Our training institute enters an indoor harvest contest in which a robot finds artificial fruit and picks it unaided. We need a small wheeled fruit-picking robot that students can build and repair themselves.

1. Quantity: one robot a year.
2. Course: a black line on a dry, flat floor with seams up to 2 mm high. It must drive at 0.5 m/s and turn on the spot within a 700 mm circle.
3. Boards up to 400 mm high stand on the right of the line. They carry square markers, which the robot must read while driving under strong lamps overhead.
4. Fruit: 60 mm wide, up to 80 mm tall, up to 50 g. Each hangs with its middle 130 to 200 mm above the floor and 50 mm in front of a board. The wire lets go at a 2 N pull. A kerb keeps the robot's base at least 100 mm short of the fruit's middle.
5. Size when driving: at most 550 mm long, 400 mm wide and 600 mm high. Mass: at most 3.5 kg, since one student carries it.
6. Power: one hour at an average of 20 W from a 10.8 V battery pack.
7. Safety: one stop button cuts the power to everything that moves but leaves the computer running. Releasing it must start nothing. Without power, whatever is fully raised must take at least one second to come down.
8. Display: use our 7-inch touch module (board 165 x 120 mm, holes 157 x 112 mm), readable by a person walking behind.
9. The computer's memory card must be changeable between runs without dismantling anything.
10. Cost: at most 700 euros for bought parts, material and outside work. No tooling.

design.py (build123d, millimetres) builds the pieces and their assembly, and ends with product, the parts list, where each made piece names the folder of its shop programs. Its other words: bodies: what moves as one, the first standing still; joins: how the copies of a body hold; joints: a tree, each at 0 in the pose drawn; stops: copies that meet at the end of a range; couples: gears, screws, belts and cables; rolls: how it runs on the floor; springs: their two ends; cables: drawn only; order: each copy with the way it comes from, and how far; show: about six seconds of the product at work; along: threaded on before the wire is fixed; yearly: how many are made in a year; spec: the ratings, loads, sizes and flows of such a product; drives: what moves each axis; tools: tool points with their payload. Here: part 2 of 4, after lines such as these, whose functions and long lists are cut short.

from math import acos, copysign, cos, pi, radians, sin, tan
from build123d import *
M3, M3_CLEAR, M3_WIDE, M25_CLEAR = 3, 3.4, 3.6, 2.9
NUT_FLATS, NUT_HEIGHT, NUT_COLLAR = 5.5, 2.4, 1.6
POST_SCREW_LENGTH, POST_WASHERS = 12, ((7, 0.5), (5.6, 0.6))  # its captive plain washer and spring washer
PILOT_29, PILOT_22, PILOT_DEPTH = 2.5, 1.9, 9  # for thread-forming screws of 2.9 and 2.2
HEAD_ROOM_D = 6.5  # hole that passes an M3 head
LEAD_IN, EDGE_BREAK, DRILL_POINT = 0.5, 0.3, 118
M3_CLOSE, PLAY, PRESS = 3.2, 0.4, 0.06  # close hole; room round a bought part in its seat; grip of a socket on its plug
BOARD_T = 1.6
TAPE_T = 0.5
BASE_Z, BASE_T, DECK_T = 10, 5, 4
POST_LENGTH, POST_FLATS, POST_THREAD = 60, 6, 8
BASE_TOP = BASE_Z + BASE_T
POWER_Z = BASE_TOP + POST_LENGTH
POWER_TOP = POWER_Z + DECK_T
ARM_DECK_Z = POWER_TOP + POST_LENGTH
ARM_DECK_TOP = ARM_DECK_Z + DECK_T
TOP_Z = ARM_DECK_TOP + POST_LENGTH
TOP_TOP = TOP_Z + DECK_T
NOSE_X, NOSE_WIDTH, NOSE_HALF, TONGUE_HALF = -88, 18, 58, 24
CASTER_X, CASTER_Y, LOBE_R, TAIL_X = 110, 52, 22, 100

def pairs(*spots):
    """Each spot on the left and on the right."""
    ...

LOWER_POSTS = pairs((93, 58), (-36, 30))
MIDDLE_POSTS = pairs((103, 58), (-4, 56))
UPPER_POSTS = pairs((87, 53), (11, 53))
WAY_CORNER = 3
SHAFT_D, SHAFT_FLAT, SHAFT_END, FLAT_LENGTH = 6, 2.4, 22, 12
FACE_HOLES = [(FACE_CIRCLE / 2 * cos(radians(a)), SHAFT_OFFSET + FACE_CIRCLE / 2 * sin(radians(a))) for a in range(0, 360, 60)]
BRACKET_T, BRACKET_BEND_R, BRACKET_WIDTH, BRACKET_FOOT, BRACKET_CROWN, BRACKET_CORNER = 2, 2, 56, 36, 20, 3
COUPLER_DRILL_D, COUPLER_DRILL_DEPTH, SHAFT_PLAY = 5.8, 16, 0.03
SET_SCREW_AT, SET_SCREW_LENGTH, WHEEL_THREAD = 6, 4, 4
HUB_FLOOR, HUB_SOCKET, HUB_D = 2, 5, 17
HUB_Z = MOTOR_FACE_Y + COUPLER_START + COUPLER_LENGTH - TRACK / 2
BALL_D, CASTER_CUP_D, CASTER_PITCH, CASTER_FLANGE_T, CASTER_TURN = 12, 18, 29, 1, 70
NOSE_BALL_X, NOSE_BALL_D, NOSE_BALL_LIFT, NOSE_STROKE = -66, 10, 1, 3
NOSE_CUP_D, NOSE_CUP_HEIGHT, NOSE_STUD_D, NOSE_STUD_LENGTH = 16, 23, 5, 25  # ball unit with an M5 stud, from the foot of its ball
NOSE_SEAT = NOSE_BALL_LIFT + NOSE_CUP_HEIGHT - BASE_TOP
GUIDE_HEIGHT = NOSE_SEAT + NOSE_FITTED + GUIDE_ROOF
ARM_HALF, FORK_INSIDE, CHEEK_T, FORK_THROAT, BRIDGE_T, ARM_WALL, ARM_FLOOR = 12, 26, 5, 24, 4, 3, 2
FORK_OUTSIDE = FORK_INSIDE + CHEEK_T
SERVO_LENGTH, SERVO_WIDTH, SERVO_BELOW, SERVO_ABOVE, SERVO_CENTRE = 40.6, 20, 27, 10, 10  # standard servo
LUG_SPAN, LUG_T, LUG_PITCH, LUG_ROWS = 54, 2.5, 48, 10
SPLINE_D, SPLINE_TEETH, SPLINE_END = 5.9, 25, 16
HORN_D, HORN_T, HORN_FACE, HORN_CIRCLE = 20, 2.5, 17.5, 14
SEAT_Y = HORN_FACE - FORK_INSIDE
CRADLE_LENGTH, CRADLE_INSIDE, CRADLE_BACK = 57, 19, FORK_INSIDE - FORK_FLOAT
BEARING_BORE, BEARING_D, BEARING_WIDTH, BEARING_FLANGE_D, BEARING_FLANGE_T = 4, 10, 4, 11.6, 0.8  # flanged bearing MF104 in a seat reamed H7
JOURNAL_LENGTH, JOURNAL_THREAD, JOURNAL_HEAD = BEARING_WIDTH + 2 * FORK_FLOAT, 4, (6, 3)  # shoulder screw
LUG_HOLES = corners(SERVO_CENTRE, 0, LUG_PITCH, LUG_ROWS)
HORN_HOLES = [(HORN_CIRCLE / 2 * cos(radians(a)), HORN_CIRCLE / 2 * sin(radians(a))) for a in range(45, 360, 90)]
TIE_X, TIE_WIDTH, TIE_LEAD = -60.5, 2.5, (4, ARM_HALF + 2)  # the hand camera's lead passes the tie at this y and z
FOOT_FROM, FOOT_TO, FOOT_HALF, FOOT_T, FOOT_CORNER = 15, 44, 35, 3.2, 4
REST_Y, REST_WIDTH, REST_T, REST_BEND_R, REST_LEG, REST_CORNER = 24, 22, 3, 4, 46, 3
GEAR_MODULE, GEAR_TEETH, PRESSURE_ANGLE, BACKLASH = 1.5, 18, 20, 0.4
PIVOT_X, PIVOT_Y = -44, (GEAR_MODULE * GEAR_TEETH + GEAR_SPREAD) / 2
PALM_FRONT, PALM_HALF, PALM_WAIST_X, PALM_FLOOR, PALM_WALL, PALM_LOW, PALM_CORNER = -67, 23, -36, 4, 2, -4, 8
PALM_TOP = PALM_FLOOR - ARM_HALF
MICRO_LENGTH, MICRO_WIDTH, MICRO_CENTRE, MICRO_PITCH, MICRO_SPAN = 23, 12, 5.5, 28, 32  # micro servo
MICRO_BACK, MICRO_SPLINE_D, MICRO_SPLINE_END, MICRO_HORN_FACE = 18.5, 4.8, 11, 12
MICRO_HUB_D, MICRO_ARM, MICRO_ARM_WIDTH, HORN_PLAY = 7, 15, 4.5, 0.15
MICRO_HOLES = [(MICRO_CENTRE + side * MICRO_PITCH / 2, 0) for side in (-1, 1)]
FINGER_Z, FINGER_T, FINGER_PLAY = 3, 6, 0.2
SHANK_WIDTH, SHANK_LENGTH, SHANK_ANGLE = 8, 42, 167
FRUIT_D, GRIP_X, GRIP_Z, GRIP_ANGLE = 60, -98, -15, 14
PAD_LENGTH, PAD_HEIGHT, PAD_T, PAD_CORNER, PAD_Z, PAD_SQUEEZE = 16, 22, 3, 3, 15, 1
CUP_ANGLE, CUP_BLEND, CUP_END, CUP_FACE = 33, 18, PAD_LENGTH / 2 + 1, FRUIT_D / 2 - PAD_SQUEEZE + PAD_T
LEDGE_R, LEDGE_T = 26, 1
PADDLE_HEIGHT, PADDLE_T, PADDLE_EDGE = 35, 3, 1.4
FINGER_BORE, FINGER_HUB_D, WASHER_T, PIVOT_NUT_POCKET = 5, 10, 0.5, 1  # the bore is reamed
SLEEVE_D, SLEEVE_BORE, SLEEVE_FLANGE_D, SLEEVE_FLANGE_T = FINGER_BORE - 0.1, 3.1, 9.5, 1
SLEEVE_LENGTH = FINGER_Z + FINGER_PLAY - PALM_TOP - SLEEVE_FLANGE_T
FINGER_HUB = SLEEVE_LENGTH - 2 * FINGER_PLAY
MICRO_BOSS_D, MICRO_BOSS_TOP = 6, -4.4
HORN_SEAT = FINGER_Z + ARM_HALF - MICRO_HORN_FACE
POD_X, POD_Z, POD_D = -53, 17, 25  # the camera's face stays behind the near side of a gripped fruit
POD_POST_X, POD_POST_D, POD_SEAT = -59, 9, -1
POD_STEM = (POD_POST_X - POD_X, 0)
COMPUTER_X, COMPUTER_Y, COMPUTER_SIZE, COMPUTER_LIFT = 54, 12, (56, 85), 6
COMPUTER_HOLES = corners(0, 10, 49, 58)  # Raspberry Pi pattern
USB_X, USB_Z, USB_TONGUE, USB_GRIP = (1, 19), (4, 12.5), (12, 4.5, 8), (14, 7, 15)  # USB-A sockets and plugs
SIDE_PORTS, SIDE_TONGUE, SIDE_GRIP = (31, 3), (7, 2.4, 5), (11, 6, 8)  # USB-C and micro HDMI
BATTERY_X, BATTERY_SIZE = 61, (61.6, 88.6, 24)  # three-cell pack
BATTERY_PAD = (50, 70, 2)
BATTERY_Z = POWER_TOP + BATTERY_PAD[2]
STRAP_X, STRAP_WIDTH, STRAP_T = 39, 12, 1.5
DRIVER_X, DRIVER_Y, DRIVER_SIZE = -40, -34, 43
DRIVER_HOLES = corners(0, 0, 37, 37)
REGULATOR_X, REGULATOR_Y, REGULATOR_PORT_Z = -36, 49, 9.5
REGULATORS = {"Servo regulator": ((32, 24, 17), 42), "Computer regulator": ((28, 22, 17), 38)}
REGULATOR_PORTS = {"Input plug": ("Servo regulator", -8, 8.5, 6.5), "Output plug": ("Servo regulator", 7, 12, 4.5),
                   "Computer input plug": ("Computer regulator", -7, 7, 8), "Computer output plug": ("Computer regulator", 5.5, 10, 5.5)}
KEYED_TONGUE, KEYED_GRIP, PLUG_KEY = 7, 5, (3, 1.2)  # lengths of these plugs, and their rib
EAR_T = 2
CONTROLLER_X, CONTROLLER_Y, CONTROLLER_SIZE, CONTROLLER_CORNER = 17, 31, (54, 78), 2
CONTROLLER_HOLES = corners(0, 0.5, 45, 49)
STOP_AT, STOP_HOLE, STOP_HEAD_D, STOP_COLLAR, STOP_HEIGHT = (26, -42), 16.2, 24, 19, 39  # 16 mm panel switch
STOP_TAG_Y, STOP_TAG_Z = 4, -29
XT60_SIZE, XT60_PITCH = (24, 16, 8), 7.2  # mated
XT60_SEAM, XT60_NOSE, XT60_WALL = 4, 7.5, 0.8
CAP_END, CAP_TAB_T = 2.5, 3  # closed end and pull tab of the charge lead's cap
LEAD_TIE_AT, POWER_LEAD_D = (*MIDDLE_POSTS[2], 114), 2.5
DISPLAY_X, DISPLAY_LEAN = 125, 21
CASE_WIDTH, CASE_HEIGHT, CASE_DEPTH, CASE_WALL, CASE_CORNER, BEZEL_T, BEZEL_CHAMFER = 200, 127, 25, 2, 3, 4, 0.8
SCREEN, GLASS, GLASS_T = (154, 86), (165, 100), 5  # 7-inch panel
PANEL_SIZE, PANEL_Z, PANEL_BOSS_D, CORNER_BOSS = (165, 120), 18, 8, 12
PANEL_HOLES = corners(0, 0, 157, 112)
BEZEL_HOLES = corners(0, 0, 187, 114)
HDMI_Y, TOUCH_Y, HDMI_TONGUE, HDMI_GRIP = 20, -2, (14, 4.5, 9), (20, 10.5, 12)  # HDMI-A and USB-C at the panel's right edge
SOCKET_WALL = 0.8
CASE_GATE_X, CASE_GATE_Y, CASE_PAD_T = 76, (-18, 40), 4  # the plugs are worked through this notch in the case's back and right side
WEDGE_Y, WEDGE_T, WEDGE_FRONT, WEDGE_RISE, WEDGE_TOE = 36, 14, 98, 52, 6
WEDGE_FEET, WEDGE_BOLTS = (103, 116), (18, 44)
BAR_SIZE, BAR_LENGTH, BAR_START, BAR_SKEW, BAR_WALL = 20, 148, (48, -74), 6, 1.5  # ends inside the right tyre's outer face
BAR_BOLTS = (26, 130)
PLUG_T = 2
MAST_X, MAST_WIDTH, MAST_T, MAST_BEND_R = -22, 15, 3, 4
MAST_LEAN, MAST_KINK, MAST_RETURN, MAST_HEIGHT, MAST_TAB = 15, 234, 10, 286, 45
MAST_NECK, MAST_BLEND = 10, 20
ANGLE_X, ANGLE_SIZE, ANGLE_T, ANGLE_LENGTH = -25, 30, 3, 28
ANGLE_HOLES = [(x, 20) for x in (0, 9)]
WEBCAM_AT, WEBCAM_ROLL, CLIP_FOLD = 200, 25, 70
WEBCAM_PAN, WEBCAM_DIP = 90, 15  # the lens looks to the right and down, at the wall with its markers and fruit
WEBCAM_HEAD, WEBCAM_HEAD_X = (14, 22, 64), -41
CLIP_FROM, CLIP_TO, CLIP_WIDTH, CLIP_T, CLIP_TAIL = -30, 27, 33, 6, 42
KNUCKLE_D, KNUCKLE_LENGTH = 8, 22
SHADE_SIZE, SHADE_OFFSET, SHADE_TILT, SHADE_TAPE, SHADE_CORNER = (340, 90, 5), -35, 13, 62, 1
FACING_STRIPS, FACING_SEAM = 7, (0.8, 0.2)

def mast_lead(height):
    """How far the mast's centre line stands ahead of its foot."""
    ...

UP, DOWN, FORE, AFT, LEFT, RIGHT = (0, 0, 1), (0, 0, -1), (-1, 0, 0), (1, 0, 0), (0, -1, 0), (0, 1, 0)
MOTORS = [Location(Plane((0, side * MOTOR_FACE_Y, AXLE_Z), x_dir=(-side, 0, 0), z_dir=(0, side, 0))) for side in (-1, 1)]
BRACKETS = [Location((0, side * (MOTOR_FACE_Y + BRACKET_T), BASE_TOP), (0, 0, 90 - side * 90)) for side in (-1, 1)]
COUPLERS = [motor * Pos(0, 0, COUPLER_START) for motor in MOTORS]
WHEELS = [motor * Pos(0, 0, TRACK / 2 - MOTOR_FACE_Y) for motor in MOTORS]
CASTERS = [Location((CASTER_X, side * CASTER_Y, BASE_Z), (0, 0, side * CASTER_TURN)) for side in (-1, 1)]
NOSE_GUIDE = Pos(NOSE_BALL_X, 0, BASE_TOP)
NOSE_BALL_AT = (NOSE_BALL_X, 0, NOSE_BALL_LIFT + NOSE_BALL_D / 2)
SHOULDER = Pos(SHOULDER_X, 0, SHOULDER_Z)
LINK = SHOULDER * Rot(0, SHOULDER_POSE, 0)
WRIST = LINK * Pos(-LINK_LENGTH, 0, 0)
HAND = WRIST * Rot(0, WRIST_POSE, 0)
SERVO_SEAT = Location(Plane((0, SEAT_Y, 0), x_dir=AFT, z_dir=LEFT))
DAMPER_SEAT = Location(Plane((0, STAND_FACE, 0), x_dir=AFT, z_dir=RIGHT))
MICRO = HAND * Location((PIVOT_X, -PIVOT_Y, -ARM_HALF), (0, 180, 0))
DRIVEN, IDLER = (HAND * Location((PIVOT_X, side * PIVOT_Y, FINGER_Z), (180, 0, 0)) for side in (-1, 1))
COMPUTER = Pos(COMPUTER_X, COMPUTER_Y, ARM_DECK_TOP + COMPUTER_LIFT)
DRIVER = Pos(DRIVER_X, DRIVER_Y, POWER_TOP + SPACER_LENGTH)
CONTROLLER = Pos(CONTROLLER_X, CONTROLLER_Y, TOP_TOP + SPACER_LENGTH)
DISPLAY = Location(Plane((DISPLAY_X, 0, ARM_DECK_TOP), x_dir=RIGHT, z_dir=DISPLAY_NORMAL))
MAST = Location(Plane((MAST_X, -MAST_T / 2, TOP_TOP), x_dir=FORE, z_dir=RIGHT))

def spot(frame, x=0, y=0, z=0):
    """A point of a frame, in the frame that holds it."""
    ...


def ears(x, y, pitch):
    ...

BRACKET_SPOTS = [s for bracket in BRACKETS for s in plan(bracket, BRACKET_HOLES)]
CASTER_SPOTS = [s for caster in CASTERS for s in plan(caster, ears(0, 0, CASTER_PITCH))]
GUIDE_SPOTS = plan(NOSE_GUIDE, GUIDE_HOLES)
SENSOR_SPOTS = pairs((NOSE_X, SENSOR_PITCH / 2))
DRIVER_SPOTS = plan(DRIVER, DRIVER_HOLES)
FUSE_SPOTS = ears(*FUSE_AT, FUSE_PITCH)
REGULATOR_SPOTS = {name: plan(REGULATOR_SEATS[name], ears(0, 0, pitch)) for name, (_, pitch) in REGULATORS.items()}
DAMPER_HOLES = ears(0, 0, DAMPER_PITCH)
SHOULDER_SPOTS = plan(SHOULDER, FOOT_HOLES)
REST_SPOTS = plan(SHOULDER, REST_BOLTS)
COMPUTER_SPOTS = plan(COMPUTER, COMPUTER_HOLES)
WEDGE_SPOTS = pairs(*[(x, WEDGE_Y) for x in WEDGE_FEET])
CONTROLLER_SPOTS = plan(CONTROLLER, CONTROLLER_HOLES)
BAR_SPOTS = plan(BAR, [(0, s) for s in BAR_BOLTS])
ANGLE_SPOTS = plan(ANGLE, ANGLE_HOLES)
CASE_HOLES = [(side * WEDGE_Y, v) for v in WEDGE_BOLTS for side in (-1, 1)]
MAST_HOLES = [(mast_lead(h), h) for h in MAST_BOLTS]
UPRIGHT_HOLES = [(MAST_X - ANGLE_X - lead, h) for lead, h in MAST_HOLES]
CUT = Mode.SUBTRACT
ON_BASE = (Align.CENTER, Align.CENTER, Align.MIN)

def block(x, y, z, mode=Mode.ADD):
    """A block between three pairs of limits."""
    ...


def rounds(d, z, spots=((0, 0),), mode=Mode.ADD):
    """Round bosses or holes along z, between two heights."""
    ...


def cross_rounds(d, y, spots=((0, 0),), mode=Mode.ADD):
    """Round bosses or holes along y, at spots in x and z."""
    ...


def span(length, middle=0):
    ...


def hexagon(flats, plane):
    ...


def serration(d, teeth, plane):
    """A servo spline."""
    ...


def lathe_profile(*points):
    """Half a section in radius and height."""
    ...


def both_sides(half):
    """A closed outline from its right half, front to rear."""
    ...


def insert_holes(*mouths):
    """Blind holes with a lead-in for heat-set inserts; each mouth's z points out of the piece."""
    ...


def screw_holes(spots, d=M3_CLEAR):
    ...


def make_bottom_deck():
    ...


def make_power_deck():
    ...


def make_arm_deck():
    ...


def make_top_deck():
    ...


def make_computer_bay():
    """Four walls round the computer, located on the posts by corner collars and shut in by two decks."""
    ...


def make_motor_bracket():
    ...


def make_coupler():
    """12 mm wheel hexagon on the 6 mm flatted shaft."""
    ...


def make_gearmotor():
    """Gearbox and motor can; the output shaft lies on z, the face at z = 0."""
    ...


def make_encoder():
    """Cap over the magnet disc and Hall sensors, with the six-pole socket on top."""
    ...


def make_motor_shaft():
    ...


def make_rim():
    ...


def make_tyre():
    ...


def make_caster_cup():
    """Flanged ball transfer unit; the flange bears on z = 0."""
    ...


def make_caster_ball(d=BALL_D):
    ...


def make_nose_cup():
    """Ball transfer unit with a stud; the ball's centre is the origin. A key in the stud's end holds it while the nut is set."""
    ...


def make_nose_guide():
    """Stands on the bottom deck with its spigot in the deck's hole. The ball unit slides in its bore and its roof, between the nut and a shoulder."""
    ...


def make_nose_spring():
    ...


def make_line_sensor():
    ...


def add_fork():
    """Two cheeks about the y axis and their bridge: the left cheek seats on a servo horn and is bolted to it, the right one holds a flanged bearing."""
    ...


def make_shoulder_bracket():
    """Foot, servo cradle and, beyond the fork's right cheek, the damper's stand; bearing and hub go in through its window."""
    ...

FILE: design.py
def make_arm_tie():
    """Cable tie round the link and the hand camera's lead."""
    y, z = TIE_LEAD
    with BuildPart() as tie:
        with BuildSketch(Plane.YZ) as loop:
            Polygon((SEAT_Y, -ARM_HALF), (CRADLE_BACK, -ARM_HALF), (CRADLE_BACK, ARM_HALF), (y + 1, z + 2), (y - 1, z + 2), (SEAT_Y, ARM_HALF), align=None)
            inside = loop.sketch_local
            offset(amount=1)
            add(inside, mode=CUT)
        extrude(amount=TIE_WIDTH / 2, both=True)
        block(span(4.5), (CRADLE_BACK + 0.5, CRADLE_BACK + 4.5), span(4.5))
    return tie.part


def make_palm():
    bridge, lugs = -FORK_THROAT - BRIDGE_T, [(PIVOT_X - x, -PIVOT_Y) for x, _ in MICRO_HOLES]
    with BuildPart() as palm:
        with BuildSketch(Plane.XY.offset(-ARM_HALF)) as outline:  # a shallow tub under the gears
            Polygon(*both_sides([(PALM_FRONT, PALM_HALF), (PALM_WAIST_X, PALM_HALF), (bridge, FORK_OUTSIDE)]), align=None)
            fillet(outline.vertices().group_by(Axis.X)[0], PALM_CORNER)
        extrude(amount=PALM_LOW + ARM_HALF, dir=UP)
        with BuildSketch(Plane.XY.offset(PALM_TOP)) as tub:
            with Locations(((PALM_FRONT + PALM_WALL + bridge) / 2, 0)):
                Rectangle(bridge - PALM_FRONT - PALM_WALL, 2 * (PALM_HALF - PALM_WALL))
            fillet(tub.vertices().group_by(Axis.X)[0], PALM_CORNER - PALM_WALL)
        extrude(amount=2 * ARM_HALF, mode=CUT)
        add_fork()
        rounds(POD_POST_D, (-ARM_HALF, POD_SEAT), [(POD_POST_X, 0)])
        rounds(MICRO_BOSS_D, (-ARM_HALF, MICRO_BOSS_TOP), lugs)
        extrude(hexagon(NUT_FLATS + PLAY / 2, Plane((PIVOT_X, PIVOT_Y, -ARM_HALF), x_dir=AFT, z_dir=UP)), PIVOT_NUT_POCKET, mode=CUT)
        with BuildSketch():
            with Locations((PIVOT_X - MICRO_CENTRE, -PIVOT_Y)):
                Rectangle(MICRO_LENGTH + PLAY, MICRO_WIDTH + PLAY)
            with Locations(*lugs):
                Circle(PILOT_22 / 2)
            with Locations((PIVOT_X, PIVOT_Y), (POD_POST_X, 0)):
                Circle(M3_CLOSE / 2)
        extrude(amount=ARM_HALF, both=True, mode=CUT)
    return palm.part


def gear(first_tooth):
    """Involute spur gear about the origin."""
    pitch = GEAR_MODULE * GEAR_TEETH / 2
    base, tip, root = pitch * cos(radians(PRESSURE_ANGLE)), pitch + GEAR_MODULE, pitch - 1.25 * GEAR_MODULE

    def involute(r):
        return tan(acos(base / r)) - acos(base / r)

    def flank(r, side):
        half = (pi * GEAR_MODULE - BACKLASH) / 4 / pitch + involute(pitch) - involute(max(r, base))
        return r * cos(half), side * r * sin(half)

    with BuildSketch(mode=Mode.PRIVATE) as tooth:
        with BuildLine():
            Polyline(flank(base, 1), flank(root - 1, 1), flank(root - 1, -1), flank(base, -1))
            for side in (-1, 1):
                ThreePointArc(flank(base, side), flank((base + tip) / 2, side), flank(tip, side))
            ThreePointArc(flank(tip, -1), (tip, 0), flank(tip, 1))
        make_face()
    with BuildSketch() as sketch:
        Circle(root)
        with PolarLocations(0, GEAR_TEETH, first_tooth):
            add(tooth.sketch)
    return sketch.sketch


def cup_frame(side):
    """The middle of a gripped fruit, seen from a finger's pivot; the cup lies toward side * y."""
    return Rot(0, 0, side * GRIP_ANGLE) * Pos(GRIP_X - PIVOT_X, -side * PIVOT_Y)


def cup_line(side, distance, reach=CUP_END):
    """Tip, corner and root of the two flats that lie at a distance from the fruit's middle."""
    tip, root = (spot(Rot(0, 0, -side * end * CUP_ANGLE), end * reach, side * distance)[:2] for end in (-1, 1))
    return tip, (0, side * distance / cos(radians(CUP_ANGLE))), root


def add_finger(side, first_tooth):
    """Gear, shank and cupped paddle; side is the way along y that it opens."""
    inside, outside, middle = cup_line(side, CUP_FACE), cup_line(side, CUP_FACE + PADDLE_T), cup_line(side, CUP_FACE + PADDLE_T / 2, PAD_LENGTH / 2)
    with BuildSketch(cup_frame(side)) as floor:  # the ledge rises from the wall at 45 degrees
        Polygon((0, 0), *middle[::-side], align=None)
        fillet(floor.vertices().sort_by(Axis.Y)[::side][-1], CUP_BLEND + PADDLE_T / 2)
    extrude(floor.sketch, PADDLE_HEIGHT, dir=UP)
    rim = PADDLE_HEIGHT - LEDGE_T
    hollow = revolve(lathe_profile((0, 0), (LEDGE_R + rim, 0), (LEDGE_R, rim), (LEDGE_R, PADDLE_HEIGHT), (0, PADDLE_HEIGHT)), mode=Mode.PRIVATE)
    with Locations(cup_frame(side)):
        add(hollow, mode=CUT)
    block(span(4 * FRUIT_D), (side * (PLAY - PIVOT_Y), -side * FRUIT_D), (0, PADDLE_HEIGHT), CUT)  # clears the other finger
    with BuildSketch(cup_frame(side)) as paddle:
        Polygon(*(inside + outside[::-1])[::side], align=None)
        inner, outer = paddle.vertices().sort_by(Axis.Y)[::side][-2:]
        fillet(outer, CUP_BLEND + PADDLE_T)
        fillet(paddle.vertices().sort_by_distance(inner)[0], CUP_BLEND)
        fillet(paddle.vertices().sort_by(Axis.X)[0], PADDLE_EDGE)
    extrude(paddle.sketch, PADDLE_HEIGHT, dir=UP)
    with BuildSketch() as shank:
        with Locations(Rot(0, 0, side * SHANK_ANGLE)):
            SlotCenterPoint((SHANK_LENGTH / 2, 0), (SHANK_LENGTH, 0), SHANK_WIDTH)
    extrude(shank.sketch, FINGER_T)
    extrude(gear(first_tooth), FINGER_T)


def micro_horn_outline(plane, play=0):
    with BuildSketch(plane) as sketch:
        Circle(MICRO_HUB_D / 2 + play)
        with Locations(Rot(0, 0, SHANK_ANGLE)):
            SlotCenterPoint((MICRO_ARM / 2, 0), (MICRO_ARM, 0), MICRO_ARM_WIDTH + 2 * play)
    return sketch.sketch


def make_driven_finger():
    with BuildPart() as finger:
        add_finger(1, 180 / GEAR_TEETH)
        extrude(micro_horn_outline(Plane.XY.offset(HORN_SEAT), HORN_PLAY), FINGER_T, mode=CUT)
        rounds(M25_CLEAR, (0, FINGER_T), mode=CUT)
    return finger.part


def make_idler_finger():
    bore = FINGER_BORE / 2
    with BuildPart() as finger:
        add_finger(-1, 0)
        rounds(FINGER_HUB_D, (0, FINGER_HUB))
        revolve(lathe_profile((0, 0), (bore, 0), (bore, FINGER_HUB - LEAD_IN), (bore + LEAD_IN, FINGER_HUB), (0, FINGER_HUB)), mode=CUT)
    return finger.part


def make_finger_pad():
    with BuildPart() as pad:
        with BuildSketch():
            RectangleRounded(PAD_LENGTH, PAD_HEIGHT, PAD_CORNER)
        extrude(amount=PAD_T)
    return pad.part


def pad_places(finger, side):
    return [finger * cup_frame(side) * Rot(0, 0, end * CUP_ANGLE) * Location((0, side * CUP_FACE, PAD_Z), (side * 90, 0, 0)) for end in (-1, 1)]


def make_pivot_sleeve():
    with BuildPart() as sleeve:
        rounds(SLEEVE_FLANGE_D, (-SLEEVE_FLANGE_T, 0))
        rounds(SLEEVE_D, (0, SLEEVE_LENGTH))
        chamfer(sleeve.edges().sort_by(Axis.Z)[-1], EDGE_BREAK)
        rounds(SLEEVE_BORE, (-SLEEVE_FLANGE_T, SLEEVE_LENGTH), mode=CUT)
    return sleeve.part


def make_servo_case():
    """Standard servo: the shaft on z, the lugs bear on z = 0."""
    with BuildPart() as case:
        with BuildSketch(Plane.XY.offset(-SERVO_BELOW)):
            with Locations((SERVO_CENTRE, 0)):
                RectangleRounded(SERVO_LENGTH, SERVO_WIDTH, 1.5)
        extrude(amount=SERVO_BELOW + SERVO_ABOVE)
        with BuildSketch(Plane.XY.offset(5 - SERVO_BELOW), Plane.XY.offset(-4)):  # seams of the three-part case
            with Locations((SERVO_CENTRE, 0)):
                Rectangle(SERVO_LENGTH, SERVO_WIDTH)
                RectangleRounded(SERVO_LENGTH - 0.8, SERVO_WIDTH - 0.8, 1.5, mode=CUT)
        extrude(amount=0.5, mode=CUT)
        with BuildSketch():
            with Locations((SERVO_CENTRE, 0)):
                RectangleRounded(LUG_SPAN, SERVO_WIDTH - 1, 2)
            screw_holes(LUG_HOLES, 4.2)
        extrude(amount=LUG_T)
        rounds(13, (0, SERVO_ABOVE + 2))
        rounds(SPLINE_D + 0.06, (4, SERVO_ABOVE + 2), mode=CUT)
    return case.part


def make_servo_output():
    with BuildPart() as output:
        rounds(SPLINE_D, (4, SERVO_ABOVE + 2.4))
        extrude(serration(SPLINE_D, SPLINE_TEETH, Plane.XY.offset(SERVO_ABOVE + 2.4)), SPLINE_END - SERVO_ABOVE - 2.4)
        rounds(M3, (SPLINE_END - 6, SPLINE_END), mode=CUT)
    return output.part


def make_servo_horn():
    hub = SERVO_ABOVE + 2.5
    with BuildPart() as horn:
        rounds(HORN_D, (HORN_FACE - HORN_T, HORN_FACE))
        rounds(9, (hub, HORN_FACE))
        extrude(serration(SPLINE_D, SPLINE_TEETH, Plane.XY.offset(hub)), SPLINE_END - hub, mode=CUT)
        rounds(M3_CLOSE, (hub, HORN_FACE), mode=CUT)
        rounds(M3, (hub, HORN_FACE), HORN_HOLES, CUT)
    return horn.part


def make_micro_servo():
    """Micro servo, shaft down; the lugs bear on z = 0."""
    with BuildPart() as case:
        block(span(MICRO_LENGTH, MICRO_CENTRE), span(MICRO_WIDTH), (-PALM_FLOOR, MICRO_BACK))
        fillet(case.edges().filter_by(Axis.Z), 1)
        with BuildSketch():
            with Locations((MICRO_CENTRE, 0)):
                RectangleRounded(MICRO_SPAN, MICRO_WIDTH - 1, 2.5)
            screw_holes(MICRO_HOLES, 2.4)
        extrude(amount=LUG_T)
        rounds(MICRO_WIDTH - 0.5, (-8, 0))
        rounds(MICRO_SPLINE_D + 0.06, (-8, -2), mode=CUT)
    return case.part


def make_micro_output():
    with BuildPart() as output:
        rounds(MICRO_SPLINE_D, (-8.4, -2))
        extrude(serration(MICRO_SPLINE_D, 20, Plane.XY.offset(-MICRO_SPLINE_END)), MICRO_SPLINE_END - 8.4)
        rounds(2.5, (-MICRO_SPLINE_END, 6 - MICRO_SPLINE_END), mode=CUT)
    return output.part


def make_micro_horn():
    with BuildPart() as horn:
        extrude(micro_horn_outline(Plane.XY.offset(-MICRO_HORN_FACE)), 1.6)
        rounds(MICRO_HUB_D, (-MICRO_HORN_FACE, -8.5))
        extrude(serration(MICRO_SPLINE_D, 20, Plane.XY.offset(-MICRO_SPLINE_END)), 3, mode=CUT)
        rounds(2.7, (-MICRO_HORN_FACE, 0), mode=CUT)
    return horn.part


def make_hand_camera():
    """Ball camera on a stem, looking along the fingers."""
    with BuildPart() as pod:
        Sphere(POD_D / 2)
        rounds(POD_POST_D - 1, (POD_SEAT - POD_Z, 0), [POD_STEM])
        block((-POD_D, 1.5 - POD_D / 2), span(POD_D), span(POD_D), CUT)
        with Locations((-POD_D / 2, 0, 0)):
            Cylinder(3.5, 7, rotation=(0, 90, 0), mode=CUT)
        with Locations((POD_D / 2, 0, 0)):
            Cylinder(3, 4, rotation=(0, 90, 0))
        rounds(M3, (POD_SEAT - POD_Z, POD_SEAT - POD_Z + 7), [POD_STEM], CUT)
    return pod.part


def make_bearing_ring(bore, outside, flange=0):
    with BuildPart() as ring:
        rounds(outside, (0, BEARING_WIDTH))
        if flange:
            rounds(flange, (BEARING_WIDTH - BEARING_FLANGE_T, BEARING_WIDTH))
        rounds(bore, (0, BEARING_WIDTH), mode=CUT)
    return ring.part


# ================================================================ Display
def make_display_case():
    with BuildPart() as case:
        with BuildSketch():
            RectangleRounded(CASE_WIDTH, CASE_HEIGHT, CASE_CORNER)
        extrude(amount=CASE_DEPTH)
        chamfer(case.edges().group_by(Axis.Z)[0], LEAD_IN)
        with BuildSketch(Plane.XY.offset(CASE_WALL)):
            Rectangle(CASE_WIDTH - 2 * CASE_WALL, CASE_HEIGHT - 2 * CASE_WALL)
            with Locations(*BEZEL_HOLES):
                RectangleRounded(CORNER_BOSS, CORNER_BOSS, CASE_CORNER, mode=CUT)
        extrude(amount=CASE_DEPTH, mode=CUT)
        rounds(PANEL_BOSS_D, (CASE_WALL, PANEL_Z), PANEL_HOLES)
        for side in (-1, 1):  # ribs that carry the bracket screws
            block(span(WEDGE_T, side * WEDGE_Y), span(CASE_HEIGHT - 2 * CASE_WALL), (CASE_WALL, CASE_PAD_T))
        rounds(PILOT_29, (PANEL_Z - PILOT_DEPTH, PANEL_Z), PANEL_HOLES, CUT)
        insert_holes(*[(x, y, CASE_DEPTH) for x, y in BEZEL_HOLES])
        rounds(M3_CLEAR, (0, CASE_PAD_T), CASE_HOLES, CUT)
        with BuildSketch():
            with Locations((CASE_WIDTH / 2, sum(CASE_GATE_Y) / 2)):
                RectangleRounded(CASE_WIDTH - 2 * CASE_GATE_X, CASE_GATE_Y[1] - CASE_GATE_Y[0], WAY_CORNER)
        extrude(amount=CASE_DEPTH, mode=CUT)
    return case.part


def make_display_bezel():
    with BuildPart() as bezel:
        with BuildSketch():
            RectangleRounded(CASE_WIDTH, CASE_HEIGHT, CASE_CORNER)
            Rectangle(*SCREEN, mode=CUT)
        extrude(amount=BEZEL_T)
        chamfer(bezel.edges().group_by(Axis.Z)[-1], BEZEL_CHAMFER)
        rounds(M3_CLEAR, (0, BEZEL_T), BEZEL_HOLES, CUT)
    return bezel.part


def make_display_bracket():
    """Wedge between the arm deck and the back of the case; its origin is where the two meet."""
    slope = Vector(-sin(radians(DISPLAY_LEAN)), cos(radians(DISPLAY_LEAN)))
    front, top, toe = WEDGE_FRONT - DISPLAY_X, slope * WEDGE_RISE, slope * WEDGE_TOE
    with BuildPart() as wedge:
        with BuildSketch():
            Polygon((front, 0), (toe.X, 0), (toe.X, toe.Y), (top.X, top.Y), (front, top.Y), align=None)
        extrude(amount=WEDGE_T / 2, both=True)
        insert_holes(*[Plane((x - DISPLAY_X, 0, 0), z_dir=LEFT) for x in WEDGE_FEET])
        insert_holes(*[Plane(slope * v, z_dir=(slope.Y, -slope.X, 0)) for v in WEDGE_BOLTS])
    return wedge.part


def make_display_board():
    edge = PANEL_SIZE[0] / 2
    with BuildPart() as board:
        with BuildSketch():
            RectangleRounded(*PANEL_SIZE, 3)
            screw_holes(PANEL_HOLES, M3_CLOSE)
        extrude(amount=BOARD_T)
        for y, (width, height, depth) in ((HDMI_Y, HDMI_TONGUE), (TOUCH_Y, SIDE_TONGUE)):  # sockets
            block((edge - depth - 2, edge), span(width + 2 * SOCKET_WALL, y), (-height - 2 * SOCKET_WALL, 0))
            block((edge - depth, edge), span(width, y), (-height - SOCKET_WALL, -SOCKET_WALL), CUT)
    return board.part


def make_display_glass():
    with BuildPart() as glass:
        Box(*GLASS, GLASS_T, align=ON_BASE)
    return glass.part


# ================================================================ Bars
def square_tube(size):
    with BuildSketch(Plane.XZ) as section:
        Rectangle(size, size)
        Rectangle(size - 2 * BAR_WALL, size - 2 * BAR_WALL, mode=CUT)
    return section.sketch


def make_cross_bar():
    spots = [(0, s) for s in BAR_BOLTS]
    with BuildPart() as bar:
        extrude(square_tube(BAR_SIZE), -BAR_LENGTH)
        rounds(M3_CLEAR, (-BAR_SIZE, 0), spots, CUT)
        rounds(HEAD_ROOM_D, (0, BAR_SIZE), spots, CUT)
    return bar.part


def make_tube_plug():
    with BuildPart() as plug:
        block(span(BAR_SIZE), (-PLUG_T, 0), span(BAR_SIZE))
        chamfer(plug.edges().group_by(Axis.Y)[0], 1)
        block(span(BAR_SIZE - 2 * BAR_WALL), (0, 10), span(BAR_SIZE - 2 * BAR_WALL))
        block(span(BAR_SIZE - 4 * BAR_WALL), (0, 10), span(BAR_SIZE - 4 * BAR_WALL), CUT)
    return plug.part


# ================================================================ Mast
def mast_outline(top):
    """The strip in the flat: x forward, y up, cut off at the height top."""
    heights = (0, MAST_KINK, MAST_HEIGHT - MAST_NECK, top)
    line = [(mast_lead(MAST_HEIGHT if h > MAST_KINK else h), h) for h in heights]
    with BuildSketch() as sketch:
        Polygon(*[(x + MAST_WIDTH / 2, h) for x, h in line], *[(x - MAST_WIDTH / 2, h) for x, h in line[::-1]], align=None)
        fillet(sketch.vertices().filter_by_position(Axis.Y, MAST_KINK - 1, MAST_HEIGHT - 1), MAST_BLEND)
        screw_holes(MAST_HOLES)
    return sketch.sketch


def make_mast():
    bend = 90 - SHADE_TILT
    hinge = Axis((0, MAST_HEIGHT, MAST_T + MAST_BEND_R), AFT)
    with BuildPart() as mast:
        extrude(mast_outline(MAST_HEIGHT), MAST_T)
        end = mast.faces().sort_by(Axis.Y)[-1]
        revolve(end, hinge, bend)
        extrude(end.rotate(hinge, bend), MAST_TAB)
    return mast.part


def make_mast_foot():
    with BuildPart() as foot:
        with BuildSketch(Plane.YZ):
            Rectangle(ANGLE_SIZE, ANGLE_T, align=Align.MIN)
            Rectangle(ANGLE_T, ANGLE_SIZE, align=Align.MIN)
        extrude(amount=ANGLE_LENGTH / 2, both=True)
        rounds(M3_CLEAR, (0, ANGLE_T), ANGLE_HOLES, CUT)
        cross_rounds(M3_CLEAR, (0, ANGLE_T), UPRIGHT_HOLES, CUT)
    return foot.part


def make_shade():
    length, width, t = SHADE_SIZE
    with BuildPart() as shade:
        with BuildSketch():
            RectangleRounded(length, width - 2 * TAPE_T, SHADE_CORNER)
        extrude(amount=t - 2 * TAPE_T)
    return shade.part


def make_shade_facing():
    """Silver tape wound round the board, strip beside strip; the ends stay open."""
    length, width, t = SHADE_SIZE
    length, (seam, depth) = length - 2 * SHADE_CORNER, FACING_SEAM
    with BuildPart() as facing:
        with BuildSketch(Plane.YZ):
            RectangleRounded(width, t, TAPE_T)
            Rectangle(width - 2 * TAPE_T, t - 2 * TAPE_T, mode=CUT)
        extrude(amount=length / 2, both=True)
        with BuildSketch(*[Plane.YZ.offset(length * (k / FACING_STRIPS - 0.5)) for k in range(1, FACING_STRIPS)]):
            Rectangle(width, t)
            RectangleRounded(width - 2 * depth, t - 2 * depth, TAPE_T - depth, mode=CUT)
        extrude(amount=seam / 2, both=True, mode=CUT)
    return facing.part


def make_shade_tape():
    """Tape wound round the shade and over the mast's tab."""
    _, width, t = SHADE_SIZE
    with BuildPart() as tape:
        block(span(SHADE_TAPE), (-TAPE_T, width + TAPE_T), (-t - TAPE_T, TAPE_T))
        with BuildSketch(Plane.XZ):
            Trapezoid(3 * MAST_WIDTH, MAST_T + TAPE_T, 14, align=(Align.CENTER, Align.MIN))
        extrude(amount=-MAST_TAB - 1)
        block(span(SHADE_TAPE), (0, width), (-t, 0), CUT)
        block(span(MAST_WIDTH), (-1, MAST_TAB), (0, MAST_T), CUT)
        block(span(MAST_WIDTH + 2), (-1, 0), (-2, 1), CUT)
    return tape.part


WEBCAM_FACE = Location((WEBCAM_HEAD_X, -CLIP_T / 2, 0), (-WEBCAM_DIP, 0, 0)) * Rot(0, 0, -WEBCAM_PAN)


def make_webcam():
    """Webcam on its side, with the two-link clip opened out; the first link bears on y = 0."""
    depth, width, length = WEBCAM_HEAD
    with BuildPart() as webcam:
        with BuildSketch(Plane(WEBCAM_FACE * Location(Plane.YZ))):
            RectangleRounded(width, length, 10)
        extrude(amount=depth / 2, both=True)
        fillet(webcam.faces().filter_by(Plane(WEBCAM_FACE * Location(Plane.YZ))).edges(), 4)
        with Locations(WEBCAM_FACE * Location((-depth / 2, 0, 14), (0, 90, 0))):  # lens
            Cylinder(6, 3, mode=CUT)
            Cylinder(3, 4)
        with BuildSketch():
            with Locations(((CLIP_FROM + CLIP_TO) / 2 - 1, -CLIP_T / 2)):
                SlotCenterToCenter(CLIP_TO - CLIP_FROM + 2, CLIP_T)
        extrude(amount=CLIP_WIDTH / 2, both=True)
        with BuildSketch(Plane(Location((CLIP_TO, -CLIP_T / 2, 0), (0, 0, CLIP_FOLD)) * Location(Plane.XZ))) as tail:
            Rectangle(CLIP_TAIL, CLIP_WIDTH - 5, align=(Align.MIN, Align.CENTER))
            fillet(tail.vertices().group_by(Axis.X)[-1], 5)
        extrude(amount=2, both=True)
        rounds(KNUCKLE_D, span(KNUCKLE_LENGTH), [(x, -CLIP_T / 2) for x in (CLIP_FROM, CLIP_TO)])  # the clip's two hinges
    return webcam.part


def make_webcam_tape():
    """Tape wound round the clip and the mast behind it."""
    band = (-22, 9)
    with BuildPart() as tape:
        block(band, (-CLIP_T - TAPE_T, MAST_T + TAPE_T), span(CLIP_WIDTH + 2 * TAPE_T))
        block(band, (-CLIP_T, MAST_T), span(CLIP_WIDTH), CUT)
        with Locations(Location((0, MAST_T / 2, 0), (0, -WEBCAM_ROLL - MAST_LEAN, 0))):
            Box(MAST_WIDTH, MAST_T, 3 * CLIP_WIDTH, mode=CUT)
    return tape.part

def make_mast_tie():
    """Cable tie round the mast and the webcam's lead."""
    half = MAST_WIDTH / 2 * cos(radians(MAST_LEAN))
    with BuildPart() as tie:
        with BuildSketch() as loop:
            Polygon((-half, MAST_T), (-half, 0), (-2, -3.6), (2, -3.6), (half, 0), (half, MAST_T), align=None)
            inside = loop.sketch_local
            offset(amount=1)
            add(inside, mode=CUT)
        extrude(amount=2, both=True)
        block((half + 0.5, half + 5), (-1, MAST_T + 1), span(5))
        with Locations(Location((half + 3, MAST_T / 2, 0), (0, 50, 0))):  # tail
            Box(13, 1, 3, align=(Align.MIN, Align.CENTER, Align.CENTER))
    return tie.part


# ================================================================ Electrics
def make_controller_board():
    with BuildPart() as board:
        with BuildSketch():
            RectangleRounded(*CONTROLLER_SIZE, CONTROLLER_CORNER)
            screw_holes(CONTROLLER_HOLES, M3_CLOSE)
        extrude(amount=BOARD_T)
    return board.part


def make_computer():
    edge = -COMPUTER_SIZE[0] / 2 - 1
    with BuildPart() as board:
        with BuildSketch():
            RectangleRounded(*COMPUTER_SIZE, 3)
            screw_holes(COMPUTER_HOLES, 2.7)
        extrude(amount=BOARD_T)
        block((22, 27), (-15, 35), (BOARD_T, 10))  # pin header
        block(span(11), (COMPUTER_SIZE[1] / 2 - 12.5, COMPUTER_SIZE[1] / 2 + 2.5), (-1.4, 0))  # memory card in its holder
        for y in SIDE_PORTS:
            block((edge, edge + 8), span(SIDE_TONGUE[0] + 2, y), (BOARD_T, BOARD_T + 4))
            block((edge, edge + SIDE_TONGUE[2]), span(SIDE_TONGUE[0], y), span(SIDE_TONGUE[1], BOARD_T + 2), CUT)
    return board.part


def make_computer_ports():
    edge = -COMPUTER_SIZE[1] / 2 - 2
    with BuildPart() as ports:
        block((-25, 25), (edge + 2, edge + 17), (0, 1))
        for x in USB_X:
            block(span(14, x), (edge, edge + 17), (0, 16))
            for z in USB_Z:
                block(span(USB_TONGUE[0], x), (edge, edge + USB_TONGUE[2]), span(USB_TONGUE[1], z), CUT)
        block(span(16, -18), (edge, edge + 21), (0, 13.5))  # network socket, unused: the computer is reached by radio
        block(span(12, -18), (edge, edge + 10), (3, 11), CUT)
    return ports.part


def make_plug(tongue, grip, keyed=False):
    """A moulded plug; its tongue points to +y and is gripped by the socket's springs."""
    with BuildPart() as plug:
        block(span(grip[0]), (-grip[2], 0), span(grip[1]))
        fillet(plug.edges().filter_by(Axis.Y), 2)
        block(span(tongue[0]), (0, tongue[2]), span(tongue[1] + PRESS))
        if keyed:
            block(span(PLUG_KEY[0]), (0, tongue[2]), (0, tongue[1] / 2 + PLUG_KEY[1]))
    return plug.part


def make_keyed_plug(name):
    width, height = REGULATOR_PORTS[name][2:]
    return make_plug((width, height, KEYED_TONGUE), (width + 1, height + 1, KEYED_GRIP), True)


def make_heat_sink(length, width, height):
    with BuildPart() as sink:
        Box(length, width, height, align=ON_BASE)
        with Locations((0, 0, 3)), GridLocations(0, 4, 1, int(width / 4) - 1):
            Box(length, 2, height, align=ON_BASE, mode=CUT)
    return sink.part


def make_motor_driver():
    half = DRIVER_SIZE / 2
    with BuildPart() as board:
        with BuildSketch():
            RectangleRounded(DRIVER_SIZE, DRIVER_SIZE, 2)
            screw_holes(DRIVER_HOLES, M3_CLOSE)
        extrude(amount=BOARD_T)
        for side in (-1, 1):  # motor terminals
            block((-3, 11), (side * (half - 8), side * half), (BOARD_T, 12))
        block((half - 8, half), (-13, 0), (BOARD_T, 12))  # supply terminal
        block((half - 6, half - 1), (2, 14), (BOARD_T, 9))  # signal socket
        rounds(8, (BOARD_T, 12), pairs((4, 6)))
    return board.part


def make_module(size, pitch, ports=()):
    """A potted module or holder with two screw ears, and keyed sockets in its side."""
    mouth = (-size[1] / 2, KEYED_TONGUE - size[1] / 2)
    with BuildPart() as module:
        Box(*size, align=ON_BASE)
        fillet(module.edges().filter_by(Axis.Z) + module.edges().group_by(Axis.Z)[-1], 1.5)
        with BuildSketch():
            SlotCenterToCenter(pitch, 8)
            screw_holes(ears(0, 0, pitch))
        extrude(amount=EAR_T)
        for x, width, height in ports:
            block(span(width, x), mouth, span(height, REGULATOR_PORT_Z), CUT)
            block(span(PLUG_KEY[0] + PLAY, x), mouth, (REGULATOR_PORT_Z, REGULATOR_PORT_Z + (height + PLAY) / 2 + PLUG_KEY[1]), CUT)
    return module.part


def make_regulator(name):
    return make_module(*REGULATORS[name], [port for module, *port in REGULATOR_PORTS.values() if module == name])


def make_cased(size, radius):
    with BuildPart() as case:
        Box(*size, align=ON_BASE)
        fillet(case.edges(), radius)
    return case.part


def make_battery_pad():
    with BuildPart() as pad:
        with BuildSketch():
            RectangleRounded(*BATTERY_PAD[:2], 3)
        extrude(amount=BATTERY_PAD[2])
    return pad.part


def make_battery_strap():
    """Goes over the battery and, through two slots, under the deck."""
    width, height = BATTERY_SIZE[1], BATTERY_Z + BATTERY_SIZE[2] - POWER_Z
    with BuildPart() as strap:
        with BuildSketch(Plane.YZ):
            with Locations((0, height / 2)):
                RectangleRounded(width + 2 * STRAP_T, height + 2 * STRAP_T, 2 * STRAP_T)
                Rectangle(width, height, mode=CUT)
        extrude(amount=STRAP_WIDTH / 2, both=True)
    return strap.part


def add_xt60(x, inset=0, mode=Mode.ADD):
    """A length of an XT60's section; its two bevels are the key."""
    with BuildSketch(Plane.YZ.offset(x[0])) as section:
        Rectangle(XT60_SIZE[2] - 2 * inset, XT60_SIZE[1] - 2 * inset)
        chamfer(section.vertices().group_by(Axis.Y)[-1], 2.5 - inset / 2)
    extrude(section.sketch, x[1] - x[0], mode=mode)


def xt60_grips(x):
    for side in (-1, 1):
        block(span(4, x), span(1, side * XT60_SIZE[2] / 2), (-6, 4), CUT)


def make_power_plug():
    """The XT60's shrouded half; it mates along x."""
    with BuildPart() as plug:
        add_xt60((-XT60_SIZE[0] / 2, XT60_SEAM))
        add_xt60((XT60_SEAM - XT60_NOSE, XT60_SEAM), XT60_WALL, CUT)
        xt60_grips(-8)
    return plug.part


def make_charge_cap():
    """Blank cap for the charge lead's socket: all plastic, closed at its end, with a tab to pull it by."""
    floor = XT60_SEAM - XT60_NOSE
    with BuildPart() as cap:
        add_xt60((floor - CAP_END, XT60_SEAM))
        add_xt60((floor, XT60_SEAM), XT60_WALL, CUT)
        with BuildSketch(Plane.XZ) as tab:
            with Locations((floor - CAP_END, 0)):
                Rectangle(XT60_SIZE[0] / 2 + floor - CAP_END, XT60_SIZE[1] - 2 * CAP_TAB_T, align=(Align.MAX, Align.CENTER))
            fillet(tab.vertices().group_by(Axis.X)[0], CAP_TAB_T)
        extrude(amount=CAP_TAB_T / 2, both=True)
    return cap.part


def make_battery_socket():
    """The battery's half, whose nose goes into the shroud."""
    with BuildPart() as half:
        add_xt60((XT60_SEAM, XT60_SIZE[0] / 2))
        add_xt60((XT60_SEAM - XT60_NOSE, XT60_SEAM), XT60_WALL - PRESS / 2)
        xt60_grips(8)
    return half.part


def make_lead_tie():
    """Cable tie round a post and the main plug's two leads, which keeps the plug above the tyre."""
    flat, corner, leads = POST_FLATS / 2, POST_FLATS / 2 / cos(radians(30)), -POST_FLATS / 2 - POWER_LEAD_D
    with BuildPart() as tie:
        with BuildSketch() as loop:
            Polygon((corner, 0), (corner / 2, flat), (-corner / 2, flat), (-corner, 0), (-corner, leads + 1), (-POWER_LEAD_D, leads), (POWER_LEAD_D, leads), (corner, leads + 1), align=None)
            inside = loop.sketch_local
            offset(amount=1)
            add(inside, mode=CUT)
        extrude(amount=TIE_WIDTH / 2, both=True)
        block(span(4.5), (flat + 0.5, flat + 4.5), span(4.5))
    return tie.part


def make_stop_body():
    with BuildPart() as body:
        rounds(STOP_HOLE - 0.2, (-26, 0))
        rounds(STOP_HOLE + 3, (0, STOP_COLLAR))
        for side in (-1, 1):  # solder tags
            block(span(3), span(1, side * STOP_TAG_Y), (STOP_TAG_Z - 3, -26))
        rounds(8.1, (4, STOP_COLLAR), mode=CUT)
    return body.part


def make_stop_head():
    with BuildPart() as head:
        rounds(STOP_HEAD_D, (STOP_COLLAR + 3, STOP_HEIGHT))
        fillet(head.edges().sort_by(Axis.Z)[-1], 5)
        with PolarLocations(STOP_HEAD_D / 2 + 0.7, 12):
            Cylinder(1.5, STOP_HEIGHT, align=ON_BASE, mode=CUT)
        rounds(8, (7, STOP_COLLAR + 3))
    return head.part


def make_rocker_switch():
    with BuildPart() as switch:
        block(span(21), span(15), (0, 2))
        block(span(19), span(12.7), (-11, 0))
        block(span(7.8), span(4.8), (-17.1, -11))
        with BuildSketch(Plane.XZ):
            Polygon((-8.3, 2), (8.3, 2), (8.3, 5.1), (-8.3, 3.1), align=None)
        extrude(amount=5, both=True)
    return switch.part


def make_tape_flag():
    with BuildPart() as tag:
        with BuildSketch(Plane.XZ):
            Polygon((-4, 0), (4, 0), (4, 11), (12, 27), (-6, 18), (-4, 11), align=None)
        extrude(amount=TAPE_T, both=True)
    return tag.part


# ================================================================ Standard parts
def make_button_screw(d, length, flange=0):
    """ISO 7380; with a flange, ISO 7380-2."""
    head_d, head, key = {3: (5.7, 1.65, 2), 4: (7.6, 2.2, 2.5)}[d]
    with BuildPart() as screw:
        with BuildSketch(Plane.XZ):
            with BuildLine():
                Polyline((0.4 * d, head), (0, head), (0, -length), (0.38 * d, -length), (d / 2, 0.12 * d - length), (d / 2, 0), (head_d / 2, 0), (head_d / 2, 0.25))
                RadiusArc((head_d / 2, 0.25), (0.4 * d, head), -d)
            make_face()
        revolve()
        if flange:
            rounds(flange, (0, 0.6))
        extrude(hexagon(key, Plane.XY.offset(head)), -0.6 * head, mode=CUT)
    return screw.part


def make_post_screw():
    """Button head over a captive spring washer and plain washer; the plain washer bears on z = 0."""
    (plain_d, plain_t), (spring_d, spring_t) = POST_WASHERS
    plain = make_button_screw(M3, POST_SCREW_LENGTH)
    with BuildPart() as screw:
        with Locations((0, 0, plain_t + spring_t)):
            add(plain)
        rounds(plain_d, (0, plain_t))
        rounds(spring_d, (plain_t, plain_t + spring_t))
    return screw.part


def make_shoulder_screw():
    """M3; the end of its journal bears on z = 0."""
    journal, head, top = (BEARING_BORE - SHAFT_PLAY) / 2, JOURNAL_HEAD[0] / 2, JOURNAL_LENGTH + JOURNAL_HEAD[1]
    with BuildPart() as screw:
        revolve(lathe_profile((0, -JOURNAL_THREAD), (1.15, -JOURNAL_THREAD), (M3 / 2, 0.35 - JOURNAL_THREAD), (M3 / 2, 0), (journal, 0), (journal, JOURNAL_LENGTH),
                              (head, JOURNAL_LENGTH), (head, top - EDGE_BREAK), (head - EDGE_BREAK, top), (0, top)))
        extrude(hexagon(2, Plane.XY.offset(top)), -2, mode=CUT)
    return screw.part


def make_pan_screw(d, length, pointed=False):
    """ISO 7045, or a thread-forming screw with the same head."""
    head_d, head = {2.2: (4.2, 1.8), 2.5: (5, 2.1), 2.9: (5.5, 2.4), 3: (5.6, 2.4)}[d]
    tip, taper = (0.1 * d, 0.8 * d) if pointed else (0.38 * d, 0.12 * d)
    with BuildPart() as screw:
        revolve(lathe_profile((0, -length), (tip, -length), (d / 2, taper - length), (d / 2, 0), (head_d / 2, 0), (head_d / 2, head), (0, head)))
        fillet(screw.edges().sort_by(Axis.Z)[-1], head / 2)
        with Locations((0, 0, head)), PolarLocations(0, 2, angular_range=180):
            Box(d, 0.6, head, mode=CUT)
    return screw.part


def make_set_screw():
    with BuildPart() as screw:
        rounds(M3, (-SET_SCREW_LENGTH, 0))
        chamfer(screw.edges().sort_by(Axis.Z)[0], 0.35)
        extrude(hexagon(1.5, Plane.XY), -1.5, mode=CUT)
    return screw.part


def make_nut(d, flats, height, collar=0, flange=None):
    with BuildPart() as nut:
        extrude(hexagon(flats, Plane.XY), height)
        if flange:
            rounds(flange[0], (0, flange[1]))
        if collar:
            rounds(flats - 0.3, (height, height + collar))
        rounds(d, (0, height + collar), mode=CUT)
    return nut.part


def make_post(length=POST_LENGTH, flats=POST_FLATS):
    """Hexagon standoff, tapped M3 at both ends."""
    with BuildPart() as post:
        extrude(hexagon(flats, Plane.XY), length)
        rounds(M3, (0, POST_THREAD), mode=CUT)
        rounds(M3, (length - POST_THREAD, length), mode=CUT)
    return post.part


def make_bush(bore, outside, z):
    with BuildPart() as bush:
        rounds(outside, z)
        rounds(bore, z, mode=CUT)
    return bush.part


# ================================================================ Where the fasteners sit
def fixings(spots, z, direction, frame=Location()):
    """Screws or nuts at spots of a frame, bearing on the height z, their heads toward direction."""
    return [frame * Location(Plane((x, y, z), x_dir=AFT, z_dir=direction)) for x, y in spots]


def idler_axis(frame, y, direction):
    return [frame * Location(Plane((0, y, 0), x_dir=UP, z_dir=direction))]


CENTRE = [(0, 0)]
JOINTS = {"shoulder": (SHOULDER, LINK), "wrist": (WRIST, HAND)}
# Screws into metal that turns (motor faces, couplers, horns, splines, idler pivots) take medium threadlocker; none goes near the acrylic, which it cracks
# Post screws run free, so all of their 0.15 N m clamps: 250 N, which is 11 MPa under a post and 9 under the washer. Their spring washers follow the acrylic as it settles
# The screws of the boards' small spacers run free too, and take 0.1 N m
# Lock nuts drag by 0.12 to 0.43 N m. Each is run down with a dial torque driver and seated 0.15 N m above the drag read in its last free turn:
# 250 N, which is 9 MPa under a deck bolt's flange and 6 under a deck nut's
FITTED = {
    "Screw M3x5": {side: fixings(FACE_HOLES[:4], BRACKET_T, UP, motor) for side, motor in zip(("left motor", "right motor"), MOTORS)},
    "Screw M3x6": {
        "driver": fixings(DRIVER_HOLES, BOARD_T, UP, DRIVER),
        "controller": fixings(CONTROLLER_HOLES, BOARD_T, UP, CONTROLLER),
        **{f"{name} spline": fixings(CENTRE, HORN_FACE, UP, moving * SERVO_SEAT) for name, (_, moving) in JOINTS.items()}},
    "Screw M3x8": {
        "driver spacers": fixings(DRIVER_SPOTS, POWER_Z, DOWN),
        "controller spacers": fixings(CONTROLLER_SPOTS, TOP_Z, DOWN),
        "damper": fixings(DAMPER_HOLES, EAR_T, UP, SHOULDER * DAMPER_SEAT),
        **{f"{name} horn": fixings(HORN_HOLES, HORN_FACE + CHEEK_T, UP, moving * SERVO_SEAT) for name, (_, moving) in JOINTS.items()}},
    "Post screw": {
        "lower post feet": fixings(LOWER_POSTS, BASE_Z, DOWN),
        "lower post heads": fixings(LOWER_POSTS, POWER_TOP, UP),
        "middle post feet": fixings(MIDDLE_POSTS, POWER_Z, DOWN),
        "middle post heads": fixings(MIDDLE_POSTS, ARM_DECK_TOP, UP),
        "upper post feet": fixings(UPPER_POSTS, ARM_DECK_Z, DOWN),
        "upper post heads": fixings(UPPER_POSTS, TOP_TOP, UP),
        "display brackets": fixings(WEDGE_SPOTS, ARM_DECK_Z, DOWN),
        "nose guide": fixings(GUIDE_SPOTS, BASE_Z, DOWN)},
    "Screw M3x10": {"display case": fixings(CASE_HOLES, CASE_PAD_T, UP, DISPLAY)},
    "Screw M3x12": {
        "casters": fixings(CASTER_SPOTS, BASE_Z - CASTER_FLANGE_T, DOWN),
        "cross bar": fixings(BAR_SPOTS, TOP_TOP + BAR_WALL, UP),
        "mast foot": fixings(ANGLE_SPOTS, TOP_TOP + ANGLE_T, UP),
        "mast": fixings(MAST_HOLES, 0, DOWN, MAST)},
    "Screw M3x16": {"hand camera": fixings([(POD_POST_X, 0)], -ARM_HALF, DOWN, HAND)},
    "Deck bolt": {
        "motor brackets": fixings(BRACKET_SPOTS, BASE_Z, DOWN),
        "fuse holder": fixings(FUSE_SPOTS, POWER_Z, DOWN),
        "computer regulator": fixings(REGULATOR_SPOTS["Computer regulator"], POWER_Z, DOWN),
        "servo regulator": fixings(REGULATOR_SPOTS["Servo regulator"], ARM_DECK_Z - EAR_T, DOWN),
        "shoulder bracket": fixings(SHOULDER_SPOTS[::2], ARM_DECK_TOP + FOOT_T, UP)},
    "Long deck bolt": {
        "line sensor": fixings(SENSOR_SPOTS, BASE_Z - BOARD_T, DOWN),
        "arm rest": fixings(REST_SPOTS, ARM_DECK_TOP + FOOT_T, UP)},
    "Finger pivot screw": {"idler finger": fixings(CENTRE, -FINGER_PLAY - WASHER_T, DOWN, IDLER)},
    "Bezel screw": {"bezel": fixings(BEZEL_HOLES, CASE_DEPTH + BEZEL_T, UP, DISPLAY)},
    "Bearing screw": {name: idler_axis(fixed, CRADLE_BACK, RIGHT) for name, (fixed, _) in JOINTS.items()},
    "Servo screw": {name: fixings(LUG_HOLES, LUG_T, UP, fixed * SERVO_SEAT) for name, (fixed, _) in JOINTS.items()}
    | {"panel": fixings(PANEL_HOLES, PANEL_Z + BOARD_T, UP, DISPLAY)},
    "Micro servo screw": {"lugs": fixings(MICRO_HOLES, LUG_T, UP, MICRO)},
    "Micro horn screw": {"driven finger": fixings(CENTRE, 0, DOWN, DRIVEN)},
    "Computer screw": {"computer": fixings(COMPUTER_HOLES, BOARD_T, UP, COMPUTER)},
    "Computer spacer": {"computer": fixings(COMPUTER_SPOTS, ARM_DECK_TOP, UP)},
    "Nut M2.5": {"computer": fixings(COMPUTER_SPOTS, ARM_DECK_Z, DOWN)},
    "Deck nut": {
        "casters": fixings(CASTER_SPOTS, BASE_TOP, UP),
        "line sensor": fixings(SENSOR_SPOTS, BASE_TOP, UP),
        "computer regulator": fixings(REGULATOR_SPOTS["Computer regulator"], POWER_TOP + EAR_T, UP),
        "servo regulator": fixings(REGULATOR_SPOTS["Servo regulator"], ARM_DECK_TOP, UP),
        "shoulder bracket": fixings(SHOULDER_SPOTS[::2], ARM_DECK_Z, DOWN),
        "cross bar": fixings(BAR_SPOTS, TOP_Z, DOWN),
        "mast foot": fixings(ANGLE_SPOTS, TOP_Z, DOWN)},
    "Lock nut": {
        "motor brackets": fixings(BRACKET_SPOTS, BASE_TOP + BRACKET_T, UP),
        "fuse holder": fixings(FUSE_SPOTS, POWER_TOP + EAR_T, UP),
        "arm rest": fixings(REST_SPOTS, ARM_DECK_Z - REST_T, DOWN),
        "mast": fixings(MAST_HOLES, MAST_T + ANGLE_T, UP, MAST),
        "idler finger": fixings([(PIVOT_X, PIVOT_Y)], PIVOT_NUT_POCKET - ARM_HALF, DOWN, HAND)},
    "Insert": {
        "bracket feet": fixings(WEDGE_SPOTS, ARM_DECK_TOP, DOWN),
        "bracket faces": fixings(CASE_HOLES, 0, UP, DISPLAY),
        "bezel": fixings(BEZEL_HOLES, CASE_DEPTH, UP, DISPLAY),
        "nose guide": fixings(GUIDE_SPOTS, BASE_TOP, DOWN),
        "damper": fixings(DAMPER_HOLES, 0, UP, SHOULDER * DAMPER_SEAT),
        **{name: idler_axis(fixed, CRADLE_BACK, RIGHT) for name, (fixed, _) in JOINTS.items()}},
    "Spacer": {"driver": fixings(DRIVER_SPOTS, POWER_TOP, UP), "controller": fixings(CONTROLLER_SPOTS, TOP_TOP, UP)},
    "Brass post": {"lower": fixings(LOWER_POSTS[:1], BASE_TOP, UP), "middle": fixings(MIDDLE_POSTS[:1], POWER_TOP, UP), "upper": fixings(UPPER_POSTS, ARM_DECK_TOP, UP)},
    "Black post": {"lower": fixings(LOWER_POSTS[1:], BASE_TOP, UP), "middle": fixings(MIDDLE_POSTS[1:], POWER_TOP, UP)},
    "Set screw": {side: [coupler * Location(Plane((0, SHAFT_FLAT + SET_SCREW_LENGTH, SET_SCREW_AT), z_dir=RIGHT))] for side, coupler in zip(("left", "right"), COUPLERS)},
    "Wheel screw": {side: fixings(CENTRE, HUB_Z + HUB_FLOOR, UP, wheel) for side, wheel in zip(("left", "right"), WHEELS)},
}


def fitted(name, piece):
    """Every copy of a fastener, in its place."""
    return [place * piece for group in FITTED[name].values() for place in group]


def each(places, piece):
    return [place * piece for place in places]


if __name__ == "__main__":
    fixed_seats, moving_seats = ([frames[k] * SERVO_SEAT for frames in JOINTS.values()] for k in (0, 1))
    bearings = [idler_axis(moving, FORK_INSIDE, RIGHT)[0] for _, moving in JOINTS.values()]
    assembly = Compound(children=[
        Pos(0, 0, BASE_Z) * make_bottom_deck(),  # Bottom deck-1
        Pos(0, 0, POWER_Z) * make_power_deck(),  # Power deck-1
        Pos(0, 0, ARM_DECK_Z) * make_arm_deck(),  # Arm deck-1
        Pos(0, 0, TOP_Z) * make_top_deck(),  # Top deck-1
        Pos(0, 0, ARM_DECK_TOP) * make_computer_bay(),  # Computer bay-1
        *fitted("Brass post", make_post()),  # Brass post
        *fitted("Black post", make_post()),  # Black post
        *each(BRACKETS, make_motor_bracket()),  # Motor bracket
        *each(MOTORS, make_gearmotor()),  # Gearmotor
        *each(MOTORS, make_encoder()),  # Encoder
        *each(MOTORS, make_motor_shaft()),  # Motor shaft
        *each(COUPLERS, make_coupler()),  # Coupler
        *each(WHEELS, make_rim()),  # Rim
        *each(WHEELS, make_tyre()),  # Tyre
        *each(CASTERS, make_caster_cup()),  # Caster cup
        *each([Pos(x, y, BALL_D / 2) for x, y in pairs((CASTER_X, CASTER_Y))], make_caster_ball()),  # Caster ball
        NOSE_GUIDE * make_nose_guide(),  # Nose guide-1
        NOSE_GUIDE * Pos(0, 0, NOSE_SEAT) * make_nose_spring(),  # Nose spring-1
        NOSE_GUIDE * Pos(0, 0, GUIDE_HEIGHT) * make_nut(NOSE_STUD_D, 8, 4.7, 1.5),  # Nose nut-1
        Pos(*NOSE_BALL_AT) * make_nose_cup(),  # Nose cup-1
        Pos(*NOSE_BALL_AT) * make_caster_ball(NOSE_BALL_D),  # Nose ball-1
        Pos(NOSE_X, 0, BASE_Z) * make_line_sensor(),  # Line sensor-1
        SHOULDER * make_shoulder_bracket(),  # Shoulder bracket-1
